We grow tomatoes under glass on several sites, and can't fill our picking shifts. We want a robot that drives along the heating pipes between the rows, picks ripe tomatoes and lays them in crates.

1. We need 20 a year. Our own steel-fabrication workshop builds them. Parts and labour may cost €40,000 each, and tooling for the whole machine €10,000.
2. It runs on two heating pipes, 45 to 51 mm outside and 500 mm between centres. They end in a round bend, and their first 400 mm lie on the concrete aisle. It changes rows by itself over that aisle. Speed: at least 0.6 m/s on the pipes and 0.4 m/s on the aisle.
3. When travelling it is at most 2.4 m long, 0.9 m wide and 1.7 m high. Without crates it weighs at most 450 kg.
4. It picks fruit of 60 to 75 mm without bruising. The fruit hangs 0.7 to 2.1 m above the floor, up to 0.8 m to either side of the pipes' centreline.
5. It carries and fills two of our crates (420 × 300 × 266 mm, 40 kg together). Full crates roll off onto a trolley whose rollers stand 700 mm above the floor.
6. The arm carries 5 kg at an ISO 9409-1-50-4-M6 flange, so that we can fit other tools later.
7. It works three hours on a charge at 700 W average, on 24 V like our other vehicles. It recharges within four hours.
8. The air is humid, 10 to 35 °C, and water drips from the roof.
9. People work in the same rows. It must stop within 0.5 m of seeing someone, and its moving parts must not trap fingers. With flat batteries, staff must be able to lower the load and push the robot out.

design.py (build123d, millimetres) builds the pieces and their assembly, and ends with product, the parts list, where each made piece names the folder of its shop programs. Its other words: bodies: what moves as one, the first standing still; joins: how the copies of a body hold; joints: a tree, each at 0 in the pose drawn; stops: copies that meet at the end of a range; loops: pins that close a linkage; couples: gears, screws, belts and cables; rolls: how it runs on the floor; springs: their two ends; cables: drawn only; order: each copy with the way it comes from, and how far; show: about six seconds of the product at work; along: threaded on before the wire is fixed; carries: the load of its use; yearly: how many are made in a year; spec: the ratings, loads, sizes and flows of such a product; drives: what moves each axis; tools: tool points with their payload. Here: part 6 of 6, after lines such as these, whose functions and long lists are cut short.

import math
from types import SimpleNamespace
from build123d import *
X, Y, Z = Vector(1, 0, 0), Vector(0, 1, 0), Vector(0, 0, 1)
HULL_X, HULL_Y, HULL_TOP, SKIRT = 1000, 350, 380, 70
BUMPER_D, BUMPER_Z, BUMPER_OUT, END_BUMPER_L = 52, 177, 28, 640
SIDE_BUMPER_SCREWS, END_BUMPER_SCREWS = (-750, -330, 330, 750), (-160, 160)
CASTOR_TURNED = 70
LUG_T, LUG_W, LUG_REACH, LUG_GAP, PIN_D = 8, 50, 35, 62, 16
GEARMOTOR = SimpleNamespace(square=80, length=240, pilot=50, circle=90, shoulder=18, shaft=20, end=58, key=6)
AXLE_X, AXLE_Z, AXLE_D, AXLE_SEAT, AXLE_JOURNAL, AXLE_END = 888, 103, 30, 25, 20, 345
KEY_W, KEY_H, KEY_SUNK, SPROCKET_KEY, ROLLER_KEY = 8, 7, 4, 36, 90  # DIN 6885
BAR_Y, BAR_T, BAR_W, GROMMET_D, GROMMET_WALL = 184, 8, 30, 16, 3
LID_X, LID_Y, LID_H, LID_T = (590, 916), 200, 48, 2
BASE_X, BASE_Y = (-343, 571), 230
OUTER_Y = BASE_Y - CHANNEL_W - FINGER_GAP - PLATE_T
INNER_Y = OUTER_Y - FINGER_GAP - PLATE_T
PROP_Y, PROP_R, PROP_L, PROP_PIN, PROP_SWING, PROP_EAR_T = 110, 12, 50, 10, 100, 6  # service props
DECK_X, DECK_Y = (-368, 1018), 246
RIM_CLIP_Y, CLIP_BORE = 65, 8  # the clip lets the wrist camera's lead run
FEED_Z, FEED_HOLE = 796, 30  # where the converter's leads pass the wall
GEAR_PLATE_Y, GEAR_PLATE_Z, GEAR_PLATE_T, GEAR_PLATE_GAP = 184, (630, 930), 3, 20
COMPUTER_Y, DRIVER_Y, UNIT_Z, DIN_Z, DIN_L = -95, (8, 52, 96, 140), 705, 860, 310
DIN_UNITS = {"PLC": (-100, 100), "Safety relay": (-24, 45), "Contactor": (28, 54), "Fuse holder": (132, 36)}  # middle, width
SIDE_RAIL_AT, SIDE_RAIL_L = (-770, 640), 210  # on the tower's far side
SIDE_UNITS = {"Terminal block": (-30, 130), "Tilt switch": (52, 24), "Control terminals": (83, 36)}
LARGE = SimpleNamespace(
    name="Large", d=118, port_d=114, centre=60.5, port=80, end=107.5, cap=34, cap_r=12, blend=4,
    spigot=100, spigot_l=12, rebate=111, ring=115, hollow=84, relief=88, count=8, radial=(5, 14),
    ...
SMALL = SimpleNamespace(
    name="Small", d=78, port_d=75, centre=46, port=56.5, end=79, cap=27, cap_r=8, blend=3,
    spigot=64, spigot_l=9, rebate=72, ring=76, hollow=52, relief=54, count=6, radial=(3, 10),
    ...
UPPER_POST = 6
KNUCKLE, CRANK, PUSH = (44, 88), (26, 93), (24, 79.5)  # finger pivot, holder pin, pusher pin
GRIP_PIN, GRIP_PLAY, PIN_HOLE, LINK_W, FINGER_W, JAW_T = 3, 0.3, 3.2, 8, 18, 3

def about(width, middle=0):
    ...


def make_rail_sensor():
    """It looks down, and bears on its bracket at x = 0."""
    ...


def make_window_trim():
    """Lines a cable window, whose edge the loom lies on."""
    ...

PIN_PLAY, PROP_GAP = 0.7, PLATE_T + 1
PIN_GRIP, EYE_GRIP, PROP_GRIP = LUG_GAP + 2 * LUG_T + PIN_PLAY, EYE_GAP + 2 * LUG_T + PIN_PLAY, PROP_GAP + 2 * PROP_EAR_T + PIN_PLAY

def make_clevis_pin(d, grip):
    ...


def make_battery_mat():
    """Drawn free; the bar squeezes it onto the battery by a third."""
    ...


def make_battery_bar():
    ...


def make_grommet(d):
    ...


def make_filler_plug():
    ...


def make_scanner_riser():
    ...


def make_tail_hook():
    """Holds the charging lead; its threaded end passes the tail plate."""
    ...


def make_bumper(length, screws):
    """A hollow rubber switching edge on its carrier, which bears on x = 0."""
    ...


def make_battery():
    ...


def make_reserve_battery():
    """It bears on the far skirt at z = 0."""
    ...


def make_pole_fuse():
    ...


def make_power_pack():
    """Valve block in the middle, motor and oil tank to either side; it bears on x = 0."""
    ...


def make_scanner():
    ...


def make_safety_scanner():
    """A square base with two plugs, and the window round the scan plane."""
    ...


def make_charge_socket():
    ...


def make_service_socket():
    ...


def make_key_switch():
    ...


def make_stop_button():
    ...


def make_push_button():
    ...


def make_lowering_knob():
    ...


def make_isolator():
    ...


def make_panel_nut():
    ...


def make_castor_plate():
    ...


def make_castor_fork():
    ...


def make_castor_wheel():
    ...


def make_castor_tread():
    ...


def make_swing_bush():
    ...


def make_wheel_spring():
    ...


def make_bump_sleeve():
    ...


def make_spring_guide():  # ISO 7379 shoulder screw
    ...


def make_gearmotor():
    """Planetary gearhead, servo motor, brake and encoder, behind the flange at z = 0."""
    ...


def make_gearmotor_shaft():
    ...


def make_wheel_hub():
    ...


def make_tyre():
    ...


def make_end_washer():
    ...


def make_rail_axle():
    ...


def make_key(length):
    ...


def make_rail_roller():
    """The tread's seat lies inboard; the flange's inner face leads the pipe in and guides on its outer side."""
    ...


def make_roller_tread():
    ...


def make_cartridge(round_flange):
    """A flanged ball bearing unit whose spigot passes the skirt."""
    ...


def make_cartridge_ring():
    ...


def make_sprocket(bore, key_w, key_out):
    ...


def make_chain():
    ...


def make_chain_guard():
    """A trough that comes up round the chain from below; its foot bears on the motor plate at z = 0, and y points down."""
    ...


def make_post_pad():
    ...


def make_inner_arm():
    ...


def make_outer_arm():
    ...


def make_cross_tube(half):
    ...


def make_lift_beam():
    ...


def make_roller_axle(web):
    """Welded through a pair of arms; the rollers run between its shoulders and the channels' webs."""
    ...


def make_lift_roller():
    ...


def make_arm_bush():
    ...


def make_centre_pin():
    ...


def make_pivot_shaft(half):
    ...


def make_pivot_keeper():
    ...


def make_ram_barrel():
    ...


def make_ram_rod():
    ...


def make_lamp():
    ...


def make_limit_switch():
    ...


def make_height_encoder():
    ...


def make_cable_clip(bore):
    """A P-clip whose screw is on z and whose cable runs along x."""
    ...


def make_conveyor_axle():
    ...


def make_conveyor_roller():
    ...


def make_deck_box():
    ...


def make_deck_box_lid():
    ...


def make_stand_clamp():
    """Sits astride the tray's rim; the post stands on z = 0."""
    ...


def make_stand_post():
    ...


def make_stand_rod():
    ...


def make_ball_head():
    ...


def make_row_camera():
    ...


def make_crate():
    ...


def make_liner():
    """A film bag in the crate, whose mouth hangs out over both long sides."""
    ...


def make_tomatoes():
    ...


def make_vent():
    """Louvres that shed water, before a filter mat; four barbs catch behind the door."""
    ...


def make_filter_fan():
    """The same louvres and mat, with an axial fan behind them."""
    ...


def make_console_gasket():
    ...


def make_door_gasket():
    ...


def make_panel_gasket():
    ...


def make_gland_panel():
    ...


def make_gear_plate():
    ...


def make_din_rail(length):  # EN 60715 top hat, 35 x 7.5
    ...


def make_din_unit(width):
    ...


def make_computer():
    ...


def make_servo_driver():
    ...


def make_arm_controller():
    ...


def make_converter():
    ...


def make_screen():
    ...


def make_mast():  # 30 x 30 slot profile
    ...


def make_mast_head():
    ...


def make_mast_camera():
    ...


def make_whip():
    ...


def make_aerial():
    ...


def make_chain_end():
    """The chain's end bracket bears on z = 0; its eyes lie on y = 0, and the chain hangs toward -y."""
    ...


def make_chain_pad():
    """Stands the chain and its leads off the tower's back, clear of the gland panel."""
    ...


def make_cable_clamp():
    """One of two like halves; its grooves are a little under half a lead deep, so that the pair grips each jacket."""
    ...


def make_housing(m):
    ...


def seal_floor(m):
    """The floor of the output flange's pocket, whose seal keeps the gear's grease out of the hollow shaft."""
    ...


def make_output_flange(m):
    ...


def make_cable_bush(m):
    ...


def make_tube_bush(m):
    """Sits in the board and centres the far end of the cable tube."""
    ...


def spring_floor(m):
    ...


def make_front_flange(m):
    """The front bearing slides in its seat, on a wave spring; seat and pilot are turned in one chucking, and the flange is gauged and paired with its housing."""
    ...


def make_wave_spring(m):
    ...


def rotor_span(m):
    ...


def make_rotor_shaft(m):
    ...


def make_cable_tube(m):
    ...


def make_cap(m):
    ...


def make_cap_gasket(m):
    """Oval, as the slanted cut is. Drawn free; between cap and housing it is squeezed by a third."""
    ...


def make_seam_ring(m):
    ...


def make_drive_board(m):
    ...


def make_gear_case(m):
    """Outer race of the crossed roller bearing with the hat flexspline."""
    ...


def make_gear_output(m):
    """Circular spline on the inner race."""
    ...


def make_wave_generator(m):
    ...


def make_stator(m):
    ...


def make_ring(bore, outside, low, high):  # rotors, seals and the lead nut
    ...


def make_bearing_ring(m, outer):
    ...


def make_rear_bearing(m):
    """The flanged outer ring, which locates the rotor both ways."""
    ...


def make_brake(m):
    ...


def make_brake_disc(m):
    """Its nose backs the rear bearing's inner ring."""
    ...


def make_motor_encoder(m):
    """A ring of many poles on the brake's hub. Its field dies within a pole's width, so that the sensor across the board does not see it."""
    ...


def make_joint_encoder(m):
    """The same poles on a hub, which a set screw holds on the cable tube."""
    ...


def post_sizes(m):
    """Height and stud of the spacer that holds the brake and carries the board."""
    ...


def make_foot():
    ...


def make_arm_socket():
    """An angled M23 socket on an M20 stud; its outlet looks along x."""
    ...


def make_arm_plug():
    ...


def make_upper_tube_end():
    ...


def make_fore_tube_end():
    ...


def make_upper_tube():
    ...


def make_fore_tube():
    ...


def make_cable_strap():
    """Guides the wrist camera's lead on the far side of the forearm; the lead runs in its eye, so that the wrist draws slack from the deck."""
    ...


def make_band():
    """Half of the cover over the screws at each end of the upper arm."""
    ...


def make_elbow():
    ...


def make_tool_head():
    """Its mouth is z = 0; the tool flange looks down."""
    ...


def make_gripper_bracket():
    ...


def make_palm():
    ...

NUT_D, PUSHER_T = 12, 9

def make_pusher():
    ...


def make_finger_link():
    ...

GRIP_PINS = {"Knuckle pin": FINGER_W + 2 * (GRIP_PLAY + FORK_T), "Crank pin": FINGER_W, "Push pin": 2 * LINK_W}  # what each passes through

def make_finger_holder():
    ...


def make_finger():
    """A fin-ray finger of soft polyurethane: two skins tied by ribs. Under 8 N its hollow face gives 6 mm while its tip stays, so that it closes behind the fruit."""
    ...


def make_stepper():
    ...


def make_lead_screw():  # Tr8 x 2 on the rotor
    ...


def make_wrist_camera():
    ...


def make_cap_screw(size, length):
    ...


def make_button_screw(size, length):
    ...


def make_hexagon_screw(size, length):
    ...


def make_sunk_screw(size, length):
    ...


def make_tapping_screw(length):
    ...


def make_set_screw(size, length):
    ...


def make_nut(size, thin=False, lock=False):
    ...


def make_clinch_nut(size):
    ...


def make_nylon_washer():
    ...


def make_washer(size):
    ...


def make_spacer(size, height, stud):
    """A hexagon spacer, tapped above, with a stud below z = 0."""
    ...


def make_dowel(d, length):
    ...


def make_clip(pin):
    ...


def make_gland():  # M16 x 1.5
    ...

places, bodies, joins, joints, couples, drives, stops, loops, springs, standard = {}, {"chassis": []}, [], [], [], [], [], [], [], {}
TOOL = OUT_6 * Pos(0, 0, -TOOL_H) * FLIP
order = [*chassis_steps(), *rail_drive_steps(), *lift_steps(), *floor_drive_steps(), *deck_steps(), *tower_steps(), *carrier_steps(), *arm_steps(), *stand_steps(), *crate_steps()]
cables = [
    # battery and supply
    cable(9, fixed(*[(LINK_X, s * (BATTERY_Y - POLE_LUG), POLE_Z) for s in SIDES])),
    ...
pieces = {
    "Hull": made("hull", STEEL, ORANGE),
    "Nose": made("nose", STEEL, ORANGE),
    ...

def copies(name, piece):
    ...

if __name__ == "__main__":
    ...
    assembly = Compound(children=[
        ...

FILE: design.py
        *copies("Inner arm", make_inner_arm()),  # Inner arm
        *copies("Outer arm", make_outer_arm()),  # Outer arm
        *copies("Lift beam", make_lift_beam()),  # Lift beam
        *copies("Gland panel", make_gland_panel()),  # Gland panel
        *copies("Tail hook", make_tail_hook()),  # Tail hook
        *copies("Pivot keeper", make_pivot_keeper()),  # Pivot keeper
        *copies("End washer", make_end_washer()),  # End washer
        *copies("Inner cross tube", make_cross_tube(INNER_Y)),  # Inner cross tube
        *copies("Outer cross tube", make_cross_tube(OUTER_Y)),  # Outer cross tube
        *copies("Upper roller axle", make_roller_axle(DECK_Y)),  # Upper roller axle
        *copies("Lower roller axle", make_roller_axle(BASE_Y)),  # Lower roller axle
        *copies("Chain pad", make_chain_pad()),  # Chain pad
        *copies("Cable clamp", make_cable_clamp()),  # Cable clamp
        *copies("Battery bar", make_battery_bar()),  # Battery bar
        *copies("Battery mat", make_battery_mat()),  # Battery mat
        *copies("Console gasket", make_console_gasket()),  # Console gasket
        *copies("Door gasket", make_door_gasket()),  # Door gasket
        *copies("Panel gasket", make_panel_gasket()),  # Panel gasket
        *copies("Gear plate", make_gear_plate()),  # Gear plate
        *copies("Clevis pin", make_clevis_pin(PIN_D, PIN_GRIP)),  # Clevis pin
        *copies("Eye pin", make_clevis_pin(PIN_D, EYE_GRIP)),  # Eye pin
        *copies("Prop pin", make_clevis_pin(PROP_PIN, PROP_GRIP)),  # Prop pin
        *copies("Knuckle pin", make_clevis_pin(GRIP_PIN, GRIP_PINS["Knuckle pin"] + PIN_PLAY)),  # Knuckle pin
        *copies("Crank pin", make_clevis_pin(GRIP_PIN, GRIP_PINS["Crank pin"] + PIN_PLAY)),  # Crank pin
        *copies("Push pin", make_clevis_pin(GRIP_PIN, GRIP_PINS["Push pin"] + PIN_PLAY)),  # Push pin
        *copies("Rail axle", make_rail_axle()),  # Rail axle
        *copies("Centre pin", make_centre_pin()),  # Centre pin
        *copies("Base shaft", make_pivot_shaft(BASE_Y)),  # Base shaft
        *copies("Deck shaft", make_pivot_shaft(DECK_Y)),  # Deck shaft
        *copies("Swing bush", make_swing_bush()),  # Swing bush
        *copies("Arm bush", make_arm_bush()),  # Arm bush
        *copies("Rail roller", make_rail_roller()),  # Rail roller
        *copies("Lift roller", make_lift_roller()),  # Lift roller
        *copies("Wheel hub", make_wheel_hub()),  # Wheel hub
        *copies("Wheel spring", make_wheel_spring()),  # Wheel spring
        *copies("Bump sleeve", make_bump_sleeve()),  # Bump sleeve
        *copies("Chain guard", make_chain_guard()),  # Chain guard
        *copies("Scanner riser", make_scanner_riser()),  # Scanner riser
        *copies("Mast", make_mast()),  # Mast
        *copies("Mast head", make_mast_head()),  # Mast head
        *copies("Stand clamp", make_stand_clamp()),  # Stand clamp
        *copies("Stand post", make_stand_post()),  # Stand post
        *copies("Stand rod", make_stand_rod()),  # Stand rod
        *copies("Foot", make_foot()),  # Foot
        *copies("Elbow", make_elbow()),  # Elbow
        *copies("Tool head", make_tool_head()),  # Tool head
        *copies("Band", make_band()),  # Band
        *copies("Upper tube", make_upper_tube()),  # Upper tube
        *copies("Fore tube", make_fore_tube()),  # Fore tube
        *copies("Upper tube end", make_upper_tube_end()),  # Upper tube end
        *copies("Fore tube end", make_fore_tube_end()),  # Fore tube end
        *copies("Gripper bracket", make_gripper_bracket()),  # Gripper bracket
        *copies("Palm", make_palm()),  # Palm
        *copies("Pusher", make_pusher()),  # Pusher
        *copies("Finger link", make_finger_link()),  # Finger link
        *copies("Finger holder", make_finger_holder()),  # Finger holder
        *copies("Finger", make_finger()),  # Finger
        *copies("Large housing", make_housing(LARGE)),  # Large housing
        *copies("Large output flange", make_output_flange(LARGE)),  # Large output flange
        *copies("Large front flange", make_front_flange(LARGE)),  # Large front flange
        *copies("Large rotor shaft", make_rotor_shaft(LARGE)),  # Large rotor shaft
        *copies("Large cable tube", make_cable_tube(LARGE)),  # Large cable tube
        *copies("Large cap", make_cap(LARGE)),  # Large cap
        *copies("Large cap gasket", make_cap_gasket(LARGE)),  # Large cap gasket
        *copies("Large seam ring", make_seam_ring(LARGE)),  # Large seam ring
        *copies("Large drive board", make_drive_board(LARGE)),  # Large drive board
        *copies("Large stator", make_stator(LARGE)),  # Large stator
        *copies("Large rotor", make_ring(LARGE.rotor_seat + 0.06, LARGE.rotor_d, *rotor_span(LARGE))),  # Large rotor
        *copies("Large gear case", make_gear_case(LARGE)),  # Large gear case
        *copies("Large gear output", make_gear_output(LARGE)),  # Large gear output
        *copies("Large wave generator", make_wave_generator(LARGE)),  # Large wave generator
        *copies("Large bearing outer", make_bearing_ring(LARGE, True)),  # Large bearing outer
        *copies("Large bearing inner", make_bearing_ring(LARGE, False)),  # Large bearing inner
        *copies("Large rear bearing outer", make_rear_bearing(LARGE)),  # Large rear bearing outer
        *copies("Large rear bearing inner", make_bearing_ring(LARGE, False)),  # Large rear bearing inner
        *copies("Large wave spring", make_wave_spring(LARGE)),  # Large wave spring
        *copies("Large cable bush", make_cable_bush(LARGE)),  # Large cable bush
        *copies("Large shaft seal", make_ring(LARGE.bearing[0] + 0.02, LARGE.lip + 0.04, spring_floor(LARGE) - LARGE.shaft_seal - 0.5, spring_floor(LARGE) - 0.5)),  # Large shaft seal
        *copies("Large inner seal", make_ring(LARGE.inner_seal[0] + 0.02, LARGE.inner_seal[1] + 0.04, seal_floor(LARGE), seal_floor(LARGE) + LARGE.inner_seal[2])),  # Large inner seal
        *copies("Large tube bush", make_tube_bush(LARGE)),  # Large tube bush
        *copies("Large output seal", make_ring(LARGE.land, LARGE.seal_d + 0.04, *LARGE.seal)),  # Large output seal
        *copies("Large brake", make_brake(LARGE)),  # Large brake
        *copies("Large brake disc", make_brake_disc(LARGE)),  # Large brake disc
        *copies("Large motor encoder", make_motor_encoder(LARGE)),  # Large motor encoder
        *copies("Large joint encoder", make_joint_encoder(LARGE)),  # Large joint encoder
        *copies("Large board spacer", make_spacer(3, *post_sizes(LARGE))),  # Large board spacer
        *copies("Small housing", make_housing(SMALL)),  # Small housing
        *copies("Small output flange", make_output_flange(SMALL)),  # Small output flange
        *copies("Small front flange", make_front_flange(SMALL)),  # Small front flange
        *copies("Small rotor shaft", make_rotor_shaft(SMALL)),  # Small rotor shaft
        *copies("Small cable tube", make_cable_tube(SMALL)),  # Small cable tube
        *copies("Small cap", make_cap(SMALL)),  # Small cap
        *copies("Small cap gasket", make_cap_gasket(SMALL)),  # Small cap gasket
        *copies("Small seam ring", make_seam_ring(SMALL)),  # Small seam ring
        *copies("Small drive board", make_drive_board(SMALL)),  # Small drive board
        *copies("Small stator", make_stator(SMALL)),  # Small stator
        *copies("Small rotor", make_ring(SMALL.rotor_seat + 0.06, SMALL.rotor_d, *rotor_span(SMALL))),  # Small rotor
        *copies("Small gear case", make_gear_case(SMALL)),  # Small gear case
        *copies("Small gear output", make_gear_output(SMALL)),  # Small gear output
        *copies("Small wave generator", make_wave_generator(SMALL)),  # Small wave generator
        *copies("Small bearing outer", make_bearing_ring(SMALL, True)),  # Small bearing outer
        *copies("Small bearing inner", make_bearing_ring(SMALL, False)),  # Small bearing inner
        *copies("Small rear bearing outer", make_rear_bearing(SMALL)),  # Small rear bearing outer
        *copies("Small rear bearing inner", make_bearing_ring(SMALL, False)),  # Small rear bearing inner
        *copies("Small wave spring", make_wave_spring(SMALL)),  # Small wave spring
        *copies("Small cable bush", make_cable_bush(SMALL)),  # Small cable bush
        *copies("Small shaft seal", make_ring(SMALL.bearing[0] + 0.02, SMALL.lip + 0.04, spring_floor(SMALL) - SMALL.shaft_seal - 0.5, spring_floor(SMALL) - 0.5)),  # Small shaft seal
        *copies("Small inner seal", make_ring(SMALL.inner_seal[0] + 0.02, SMALL.inner_seal[1] + 0.04, seal_floor(SMALL), seal_floor(SMALL) + SMALL.inner_seal[2])),  # Small inner seal
        *copies("Small tube bush", make_tube_bush(SMALL)),  # Small tube bush
        *copies("Small output seal", make_ring(SMALL.land, SMALL.seal_d + 0.04, *SMALL.seal)),  # Small output seal
        *copies("Small brake", make_brake(SMALL)),  # Small brake
        *copies("Small brake disc", make_brake_disc(SMALL)),  # Small brake disc
        *copies("Small motor encoder", make_motor_encoder(SMALL)),  # Small motor encoder
        *copies("Small joint encoder", make_joint_encoder(SMALL)),  # Small joint encoder
        *copies("Small board spacer", make_spacer(3, *post_sizes(SMALL))),  # Small board spacer
        *copies("Cap spacer", make_spacer(3, UPPER_POST, 6)),  # Cap spacer

        *copies("Lid spacer", make_spacer(6, LID_H - LID_T - BAR_T, 16)),  # Lid spacer
        *copies("Plate spacer", make_spacer(6, GEAR_PLATE_GAP, 8)),  # Plate spacer
        *copies("Side bumper", make_bumper(2 * HULL_X, SIDE_BUMPER_SCREWS)),  # Side bumper
        *copies("End bumper", make_bumper(END_BUMPER_L, END_BUMPER_SCREWS)),  # End bumper
        *copies("Battery", make_battery()),  # Battery
        *copies("Pole fuse", make_pole_fuse()),  # Pole fuse
        *copies("Reserve battery", make_reserve_battery()),  # Reserve battery
        *copies("Window trim", make_window_trim()),  # Window trim
        *copies("Filler plug", make_filler_plug()),  # Filler plug
        *copies("Service socket", make_service_socket()),  # Service socket
        *copies("Energy chain fixed end", make_chain_end()),  # Energy chain fixed end
        *copies("Energy chain moving end", make_chain_end()),  # Energy chain moving end
        *copies("Cable clip 8", make_cable_clip(CLIP_BORE)),  # Cable clip 8
        *copies("Cable strap", make_cable_strap()),  # Cable strap
        *copies("Power pack", make_power_pack()),  # Power pack
        *copies("Laser scanner", make_scanner()),  # Laser scanner
        *copies("Safety scanner", make_safety_scanner()),  # Safety scanner
        *copies("Rail sensor", make_rail_sensor()),  # Rail sensor
        *copies("Charge socket", make_charge_socket()),  # Charge socket
        *copies("Key switch", make_key_switch()),  # Key switch
        *copies("Release switch", make_key_switch()),  # Release switch
        *copies("Jog switch", make_key_switch()),  # Jog switch
        *copies("Release button", make_push_button()),  # Release button
        *copies("Stop button", make_stop_button()),  # Stop button
        *copies("Lowering knob", make_lowering_knob()),  # Lowering knob
        *copies("Battery isolator", make_isolator()),  # Battery isolator
        *copies("Filter vent", make_vent()),  # Filter vent
        *copies("Filter fan", make_filter_fan()),  # Filter fan
        *copies("Arm socket", make_arm_socket()),  # Arm socket
        *copies("Arm plug", make_arm_plug()),  # Arm plug
        *copies("Panel nut", make_panel_nut()),  # Panel nut
        *copies("Castor plate", make_castor_plate()),  # Castor plate
        *copies("Castor fork", make_castor_fork()),  # Castor fork
        *copies("Castor wheel", make_castor_wheel()),  # Castor wheel
        *copies("Castor tread", make_castor_tread()),  # Castor tread
        *copies("Spring guide", make_spring_guide()),  # Spring guide
        *copies("Wheel gearmotor", make_gearmotor()),  # Wheel gearmotor
        *copies("Wheel gearmotor shaft", make_gearmotor_shaft()),  # Wheel gearmotor shaft
        *copies("Rail gearmotor", make_gearmotor()),  # Rail gearmotor
        *copies("Rail gearmotor shaft", make_gearmotor_shaft()),  # Rail gearmotor shaft
        *copies("Tyre", make_tyre()),  # Tyre
        *copies("Roller tread", make_roller_tread()),  # Roller tread
        *copies("Key 8x7x36", make_key(SPROCKET_KEY)),  # Key 8x7x36
        *copies("Key 8x7x90", make_key(ROLLER_KEY)),  # Key 8x7x90
        *copies("Round bearing unit", make_cartridge(True)),  # Round bearing unit
        *copies("Round bearing ring", make_cartridge_ring()),  # Round bearing ring
        *copies("Oval bearing unit", make_cartridge(False)),  # Oval bearing unit
        *copies("Oval bearing ring", make_cartridge_ring()),  # Oval bearing ring
        *copies("Motor sprocket", make_sprocket(GEARMOTOR.shaft, GEARMOTOR.key, 2.8)),  # Motor sprocket
        *copies("Axle sprocket", make_sprocket(AXLE_D, KEY_W, 3.3)),  # Axle sprocket
        *copies("Chain", make_chain()),  # Chain
        *copies("Post pad", make_post_pad()),  # Post pad
        *copies("Ram barrel", make_ram_barrel()),  # Ram barrel
        *copies("Ram rod", make_ram_rod()),  # Ram rod
        *copies("Marker lamp", make_lamp()),  # Marker lamp
        *copies("Limit switch", make_limit_switch()),  # Limit switch
        *copies("Height encoder", make_height_encoder()),  # Height encoder
        *copies("Conveyor axle", make_conveyor_axle()),  # Conveyor axle
        *copies("Conveyor roller", make_conveyor_roller()),  # Conveyor roller
        *copies("Deck box", make_deck_box()),  # Deck box
        *copies("Deck box lid", make_deck_box_lid()),  # Deck box lid
        *copies("Ball head", make_ball_head()),  # Ball head
        *copies("Row camera", make_row_camera()),  # Row camera
        *copies("Mast camera", make_mast_camera()),  # Mast camera
        *copies("Rail camera", make_mast_camera()),  # Rail camera
        *copies("Wrist camera", make_wrist_camera()),  # Wrist camera
        *copies("Crate", make_crate()),  # Crate
        *copies("Liner", make_liner()),  # Liner
        *copies("Grommet", make_grommet(GROMMET_D)),  # Grommet
        *copies("Wide grommet", make_grommet(FEED_HOLE)),  # Wide grommet
        *copies("Tomatoes", make_tomatoes()),  # Tomatoes
        *copies("DIN rail", make_din_rail(DIN_L)),  # DIN rail
        *copies("Short DIN rail", make_din_rail(SIDE_RAIL_L)),  # Short DIN rail
        *copies("PLC", make_din_unit(DIN_UNITS["PLC"][1])),  # PLC
        *copies("Safety relay", make_din_unit(DIN_UNITS["Safety relay"][1])),  # Safety relay
        *copies("Contactor", make_din_unit(DIN_UNITS["Contactor"][1])),  # Contactor
        *copies("Fuse holder", make_din_unit(DIN_UNITS["Fuse holder"][1])),  # Fuse holder
        *copies("Tilt switch", make_din_unit(SIDE_UNITS["Tilt switch"][1])),  # Tilt switch
        *copies("Terminal block", make_din_unit(SIDE_UNITS["Terminal block"][1])),  # Terminal block
        *copies("Control terminals", make_din_unit(SIDE_UNITS["Control terminals"][1])),  # Control terminals
        *copies("Computer", make_computer()),  # Computer
        *copies("Servo driver", make_servo_driver()),  # Servo driver
        *copies("Arm controller", make_arm_controller()),  # Arm controller
        *copies("Converter", make_converter()),  # Converter
        *copies("Touch screen", make_screen()),  # Touch screen
        *copies("Whip aerial", make_whip()),  # Whip aerial
        *copies("Radio aerial", make_aerial()),  # Radio aerial
        *copies("Gripper stepper", make_stepper()),  # Gripper stepper
        *copies("Lead screw", make_lead_screw()),  # Lead screw
        *copies("Lead nut", make_ring(8.06, NUT_D, *about(PUSHER_T, PUSH[1]))),  # Lead nut
        *copies("Clinch nut M6", make_clinch_nut(6)),  # Clinch nut M6
        *copies("Clinch nut M4", make_clinch_nut(4)),  # Clinch nut M4
        *copies("Button screw M6x12", make_button_screw(6, 12)),  # Button screw M6x12
        *copies("Thin nut M8", make_nut(8, thin=True)),  # Thin nut M8
        *copies("Lock nut M8", make_nut(8, lock=True)),  # Lock nut M8
        *copies("Button screw M4x10", make_button_screw(4, 10)),  # Button screw M4x10
        *copies("Cap screw M4x60", make_cap_screw(4, 60)),  # Cap screw M4x60
        *copies("Lock nut M6", make_nut(6, lock=True)),  # Lock nut M6
        *copies("Cap screw M8x16", make_cap_screw(8, 16)),  # Cap screw M8x16
        *copies("Cap screw M8x25", make_cap_screw(8, 25)),  # Cap screw M8x25
        *copies("Washer M8", make_washer(8)),  # Washer M8
        *copies("Cap screw M8x12", make_cap_screw(8, 12)),  # Cap screw M8x12
        *copies("Washer M6", make_washer(6)),  # Washer M6
        *copies("Hexagon screw M6x20", make_hexagon_screw(6, 20)),  # Hexagon screw M6x20
        *copies("Button screw M8x16", make_button_screw(8, 16)),  # Button screw M8x16
        *copies("Set screw M6x6", make_set_screw(6, 6)),  # Set screw M6x6
        *copies("Cap screw M6x20", make_cap_screw(6, 20)),  # Cap screw M6x20
        *copies("Button screw M5x16", make_button_screw(5, 16)),  # Button screw M5x16
        *copies("E-clip 8", make_clip(PROP_PIN)),  # E-clip 8
        *copies("Button screw M4x8", make_button_screw(4, 8)),  # Button screw M4x8
        *copies("Thin nut M8x1", make_nut(8, thin=True)),  # Thin nut M8x1
        *copies("Cap screw M8x20", make_cap_screw(8, 20)),  # Cap screw M8x20
        *copies("E-clip 12", make_clip(PIN_D)),  # E-clip 12
        *copies("Button screw M6x16", make_button_screw(6, 16)),  # Button screw M6x16
        *copies("Button screw M6x25", make_button_screw(6, 25)),  # Button screw M6x25
        *copies("Button screw M5x10", make_button_screw(5, 10)),  # Button screw M5x10
        *copies("Dowel 6x24", make_dowel(6, 24)),  # Dowel 6x24
        *copies("Cap screw M6x16", make_cap_screw(6, 16)),  # Cap screw M6x16
        *copies("Thin nut M12x1", make_nut(12, thin=True)),  # Thin nut M12x1
        *copies("Button screw M4x12", make_button_screw(4, 12)),  # Button screw M4x12
        *copies("Gland M16", make_gland()),  # Gland M16
        *copies("Cap screw M6x12", make_cap_screw(6, 12)),  # Cap screw M6x12
        *copies("Cap screw M4x45", make_cap_screw(4, 45)),  # Cap screw M4x45
        *copies("Dowel 2.5x8", make_dowel(2.5, 8)),  # Dowel 2.5x8
        *copies("Cap screw M5x20", make_cap_screw(5, 20)),  # Cap screw M5x20
        *copies("Set screw M4x4", make_set_screw(4, 4)),  # Set screw M4x4
        *copies("Set screw M3x4", make_set_screw(3, 4)),  # Set screw M3x4
        *copies("Nylon washer M3", make_nylon_washer()),  # Nylon washer M3
        *copies("Cap screw M3x8", make_cap_screw(3, 8)),  # Cap screw M3x8
        *copies("Cap screw M3x30", make_cap_screw(3, 30)),  # Cap screw M3x30
        *copies("Cap screw M3x14", make_cap_screw(3, 14)),  # Cap screw M3x14
        *copies("Set screw M3x3", make_set_screw(3, 3)),  # Set screw M3x3
        *copies("Countersunk screw M5x14", make_sunk_screw(5, 14)),  # Countersunk screw M5x14
        *copies("Dowel 4x8", make_dowel(4, 8)),  # Dowel 4x8
        *copies("Button screw M3x8", make_button_screw(3, 8)),  # Button screw M3x8
        *copies("Countersunk screw M3x10", make_sunk_screw(3, 10)),  # Countersunk screw M3x10
        *copies("E-clip 2.3", make_clip(GRIP_PIN)),  # E-clip 2.3
        *copies("Button screw M3x30", make_button_screw(3, 30)),  # Button screw M3x30
        *copies("Lock nut M3", make_nut(3, lock=True)),  # Lock nut M3
        *copies("Dowel 6x16", make_dowel(6, 16)),  # Dowel 6x16
        *copies("Tapping screw 2.9x16", make_tapping_screw(16)),  # Tapping screw 2.9x16
        *copies("Cap screw M5x16", make_cap_screw(5, 16)),  # Cap screw M5x16
        *copies("Button screw M4x12, thread lock", make_button_screw(4, 12)),  # Button screw M4x12, thread lock
        *copies("Button screw M4x16, thread lock", make_button_screw(4, 16)),  # Button screw M4x16, thread lock
        *copies("Button screw M5x12, thread lock", make_button_screw(5, 12)),  # Button screw M5x12, thread lock
        *copies("Cap screw M4x35, thread lock", make_cap_screw(4, 35)),  # Cap screw M4x35, thread lock
    ])

product = {
    "name": "Greenhouse tomato harvesting robot",
    "yearly": 20,
    "pieces": {**pieces, **standard},
    "bodies": bodies, "joins": joins, "joints": joints, "loops": loops, "couples": couples, "stops": stops, "springs": springs, "drives": drives,
    "tools": [{"on": "Tool head-1", "at": TOOL.position, "payload_kg": 5}],
    "rolls": {"along": -X, "wheels": [["near wheel", "Tyre-1"], ["far wheel", "Tyre-2"], *[[f"castor {k} wheel", f"Castor tread-{k}"] for k in (2, 3, 4)]]},
    "cables": cables,
    "order": order,
    "show": [{"move": {"roll": 400, "nose drive": -340, "tail drive": -340, "castor 1": -CASTOR_TURNED}, "seconds": 1.2},
             {"move": {"lift": 130, "J2": 12, "J3": 22, "grip": 6.5}, "seconds": 1.3},
             {"move": {"J1": 80, "J2": -12, "J3": 34, "J4": -62, "J5": 20}, "seconds": 1.3},
             {"move": {"grip": 2}, "seconds": 0.4},
             {"move": {"J6": 150}, "seconds": 0.6},
             {"move": {"J1": -4, "J2": -20, "J3": 43, "J4": 16, "J5": 0, "J6": 0}, "seconds": 1.3},
             {"move": {"grip": 7}, "seconds": 0.4}],
    "carries": [{"on": ["Crate-1", "Crate-2"], "newtons": 400}],
    "spec": {"grams": 385000, "size": [2110, 810, 1520], "volts": 24, "watts": 700, "run_hours": 3},
}
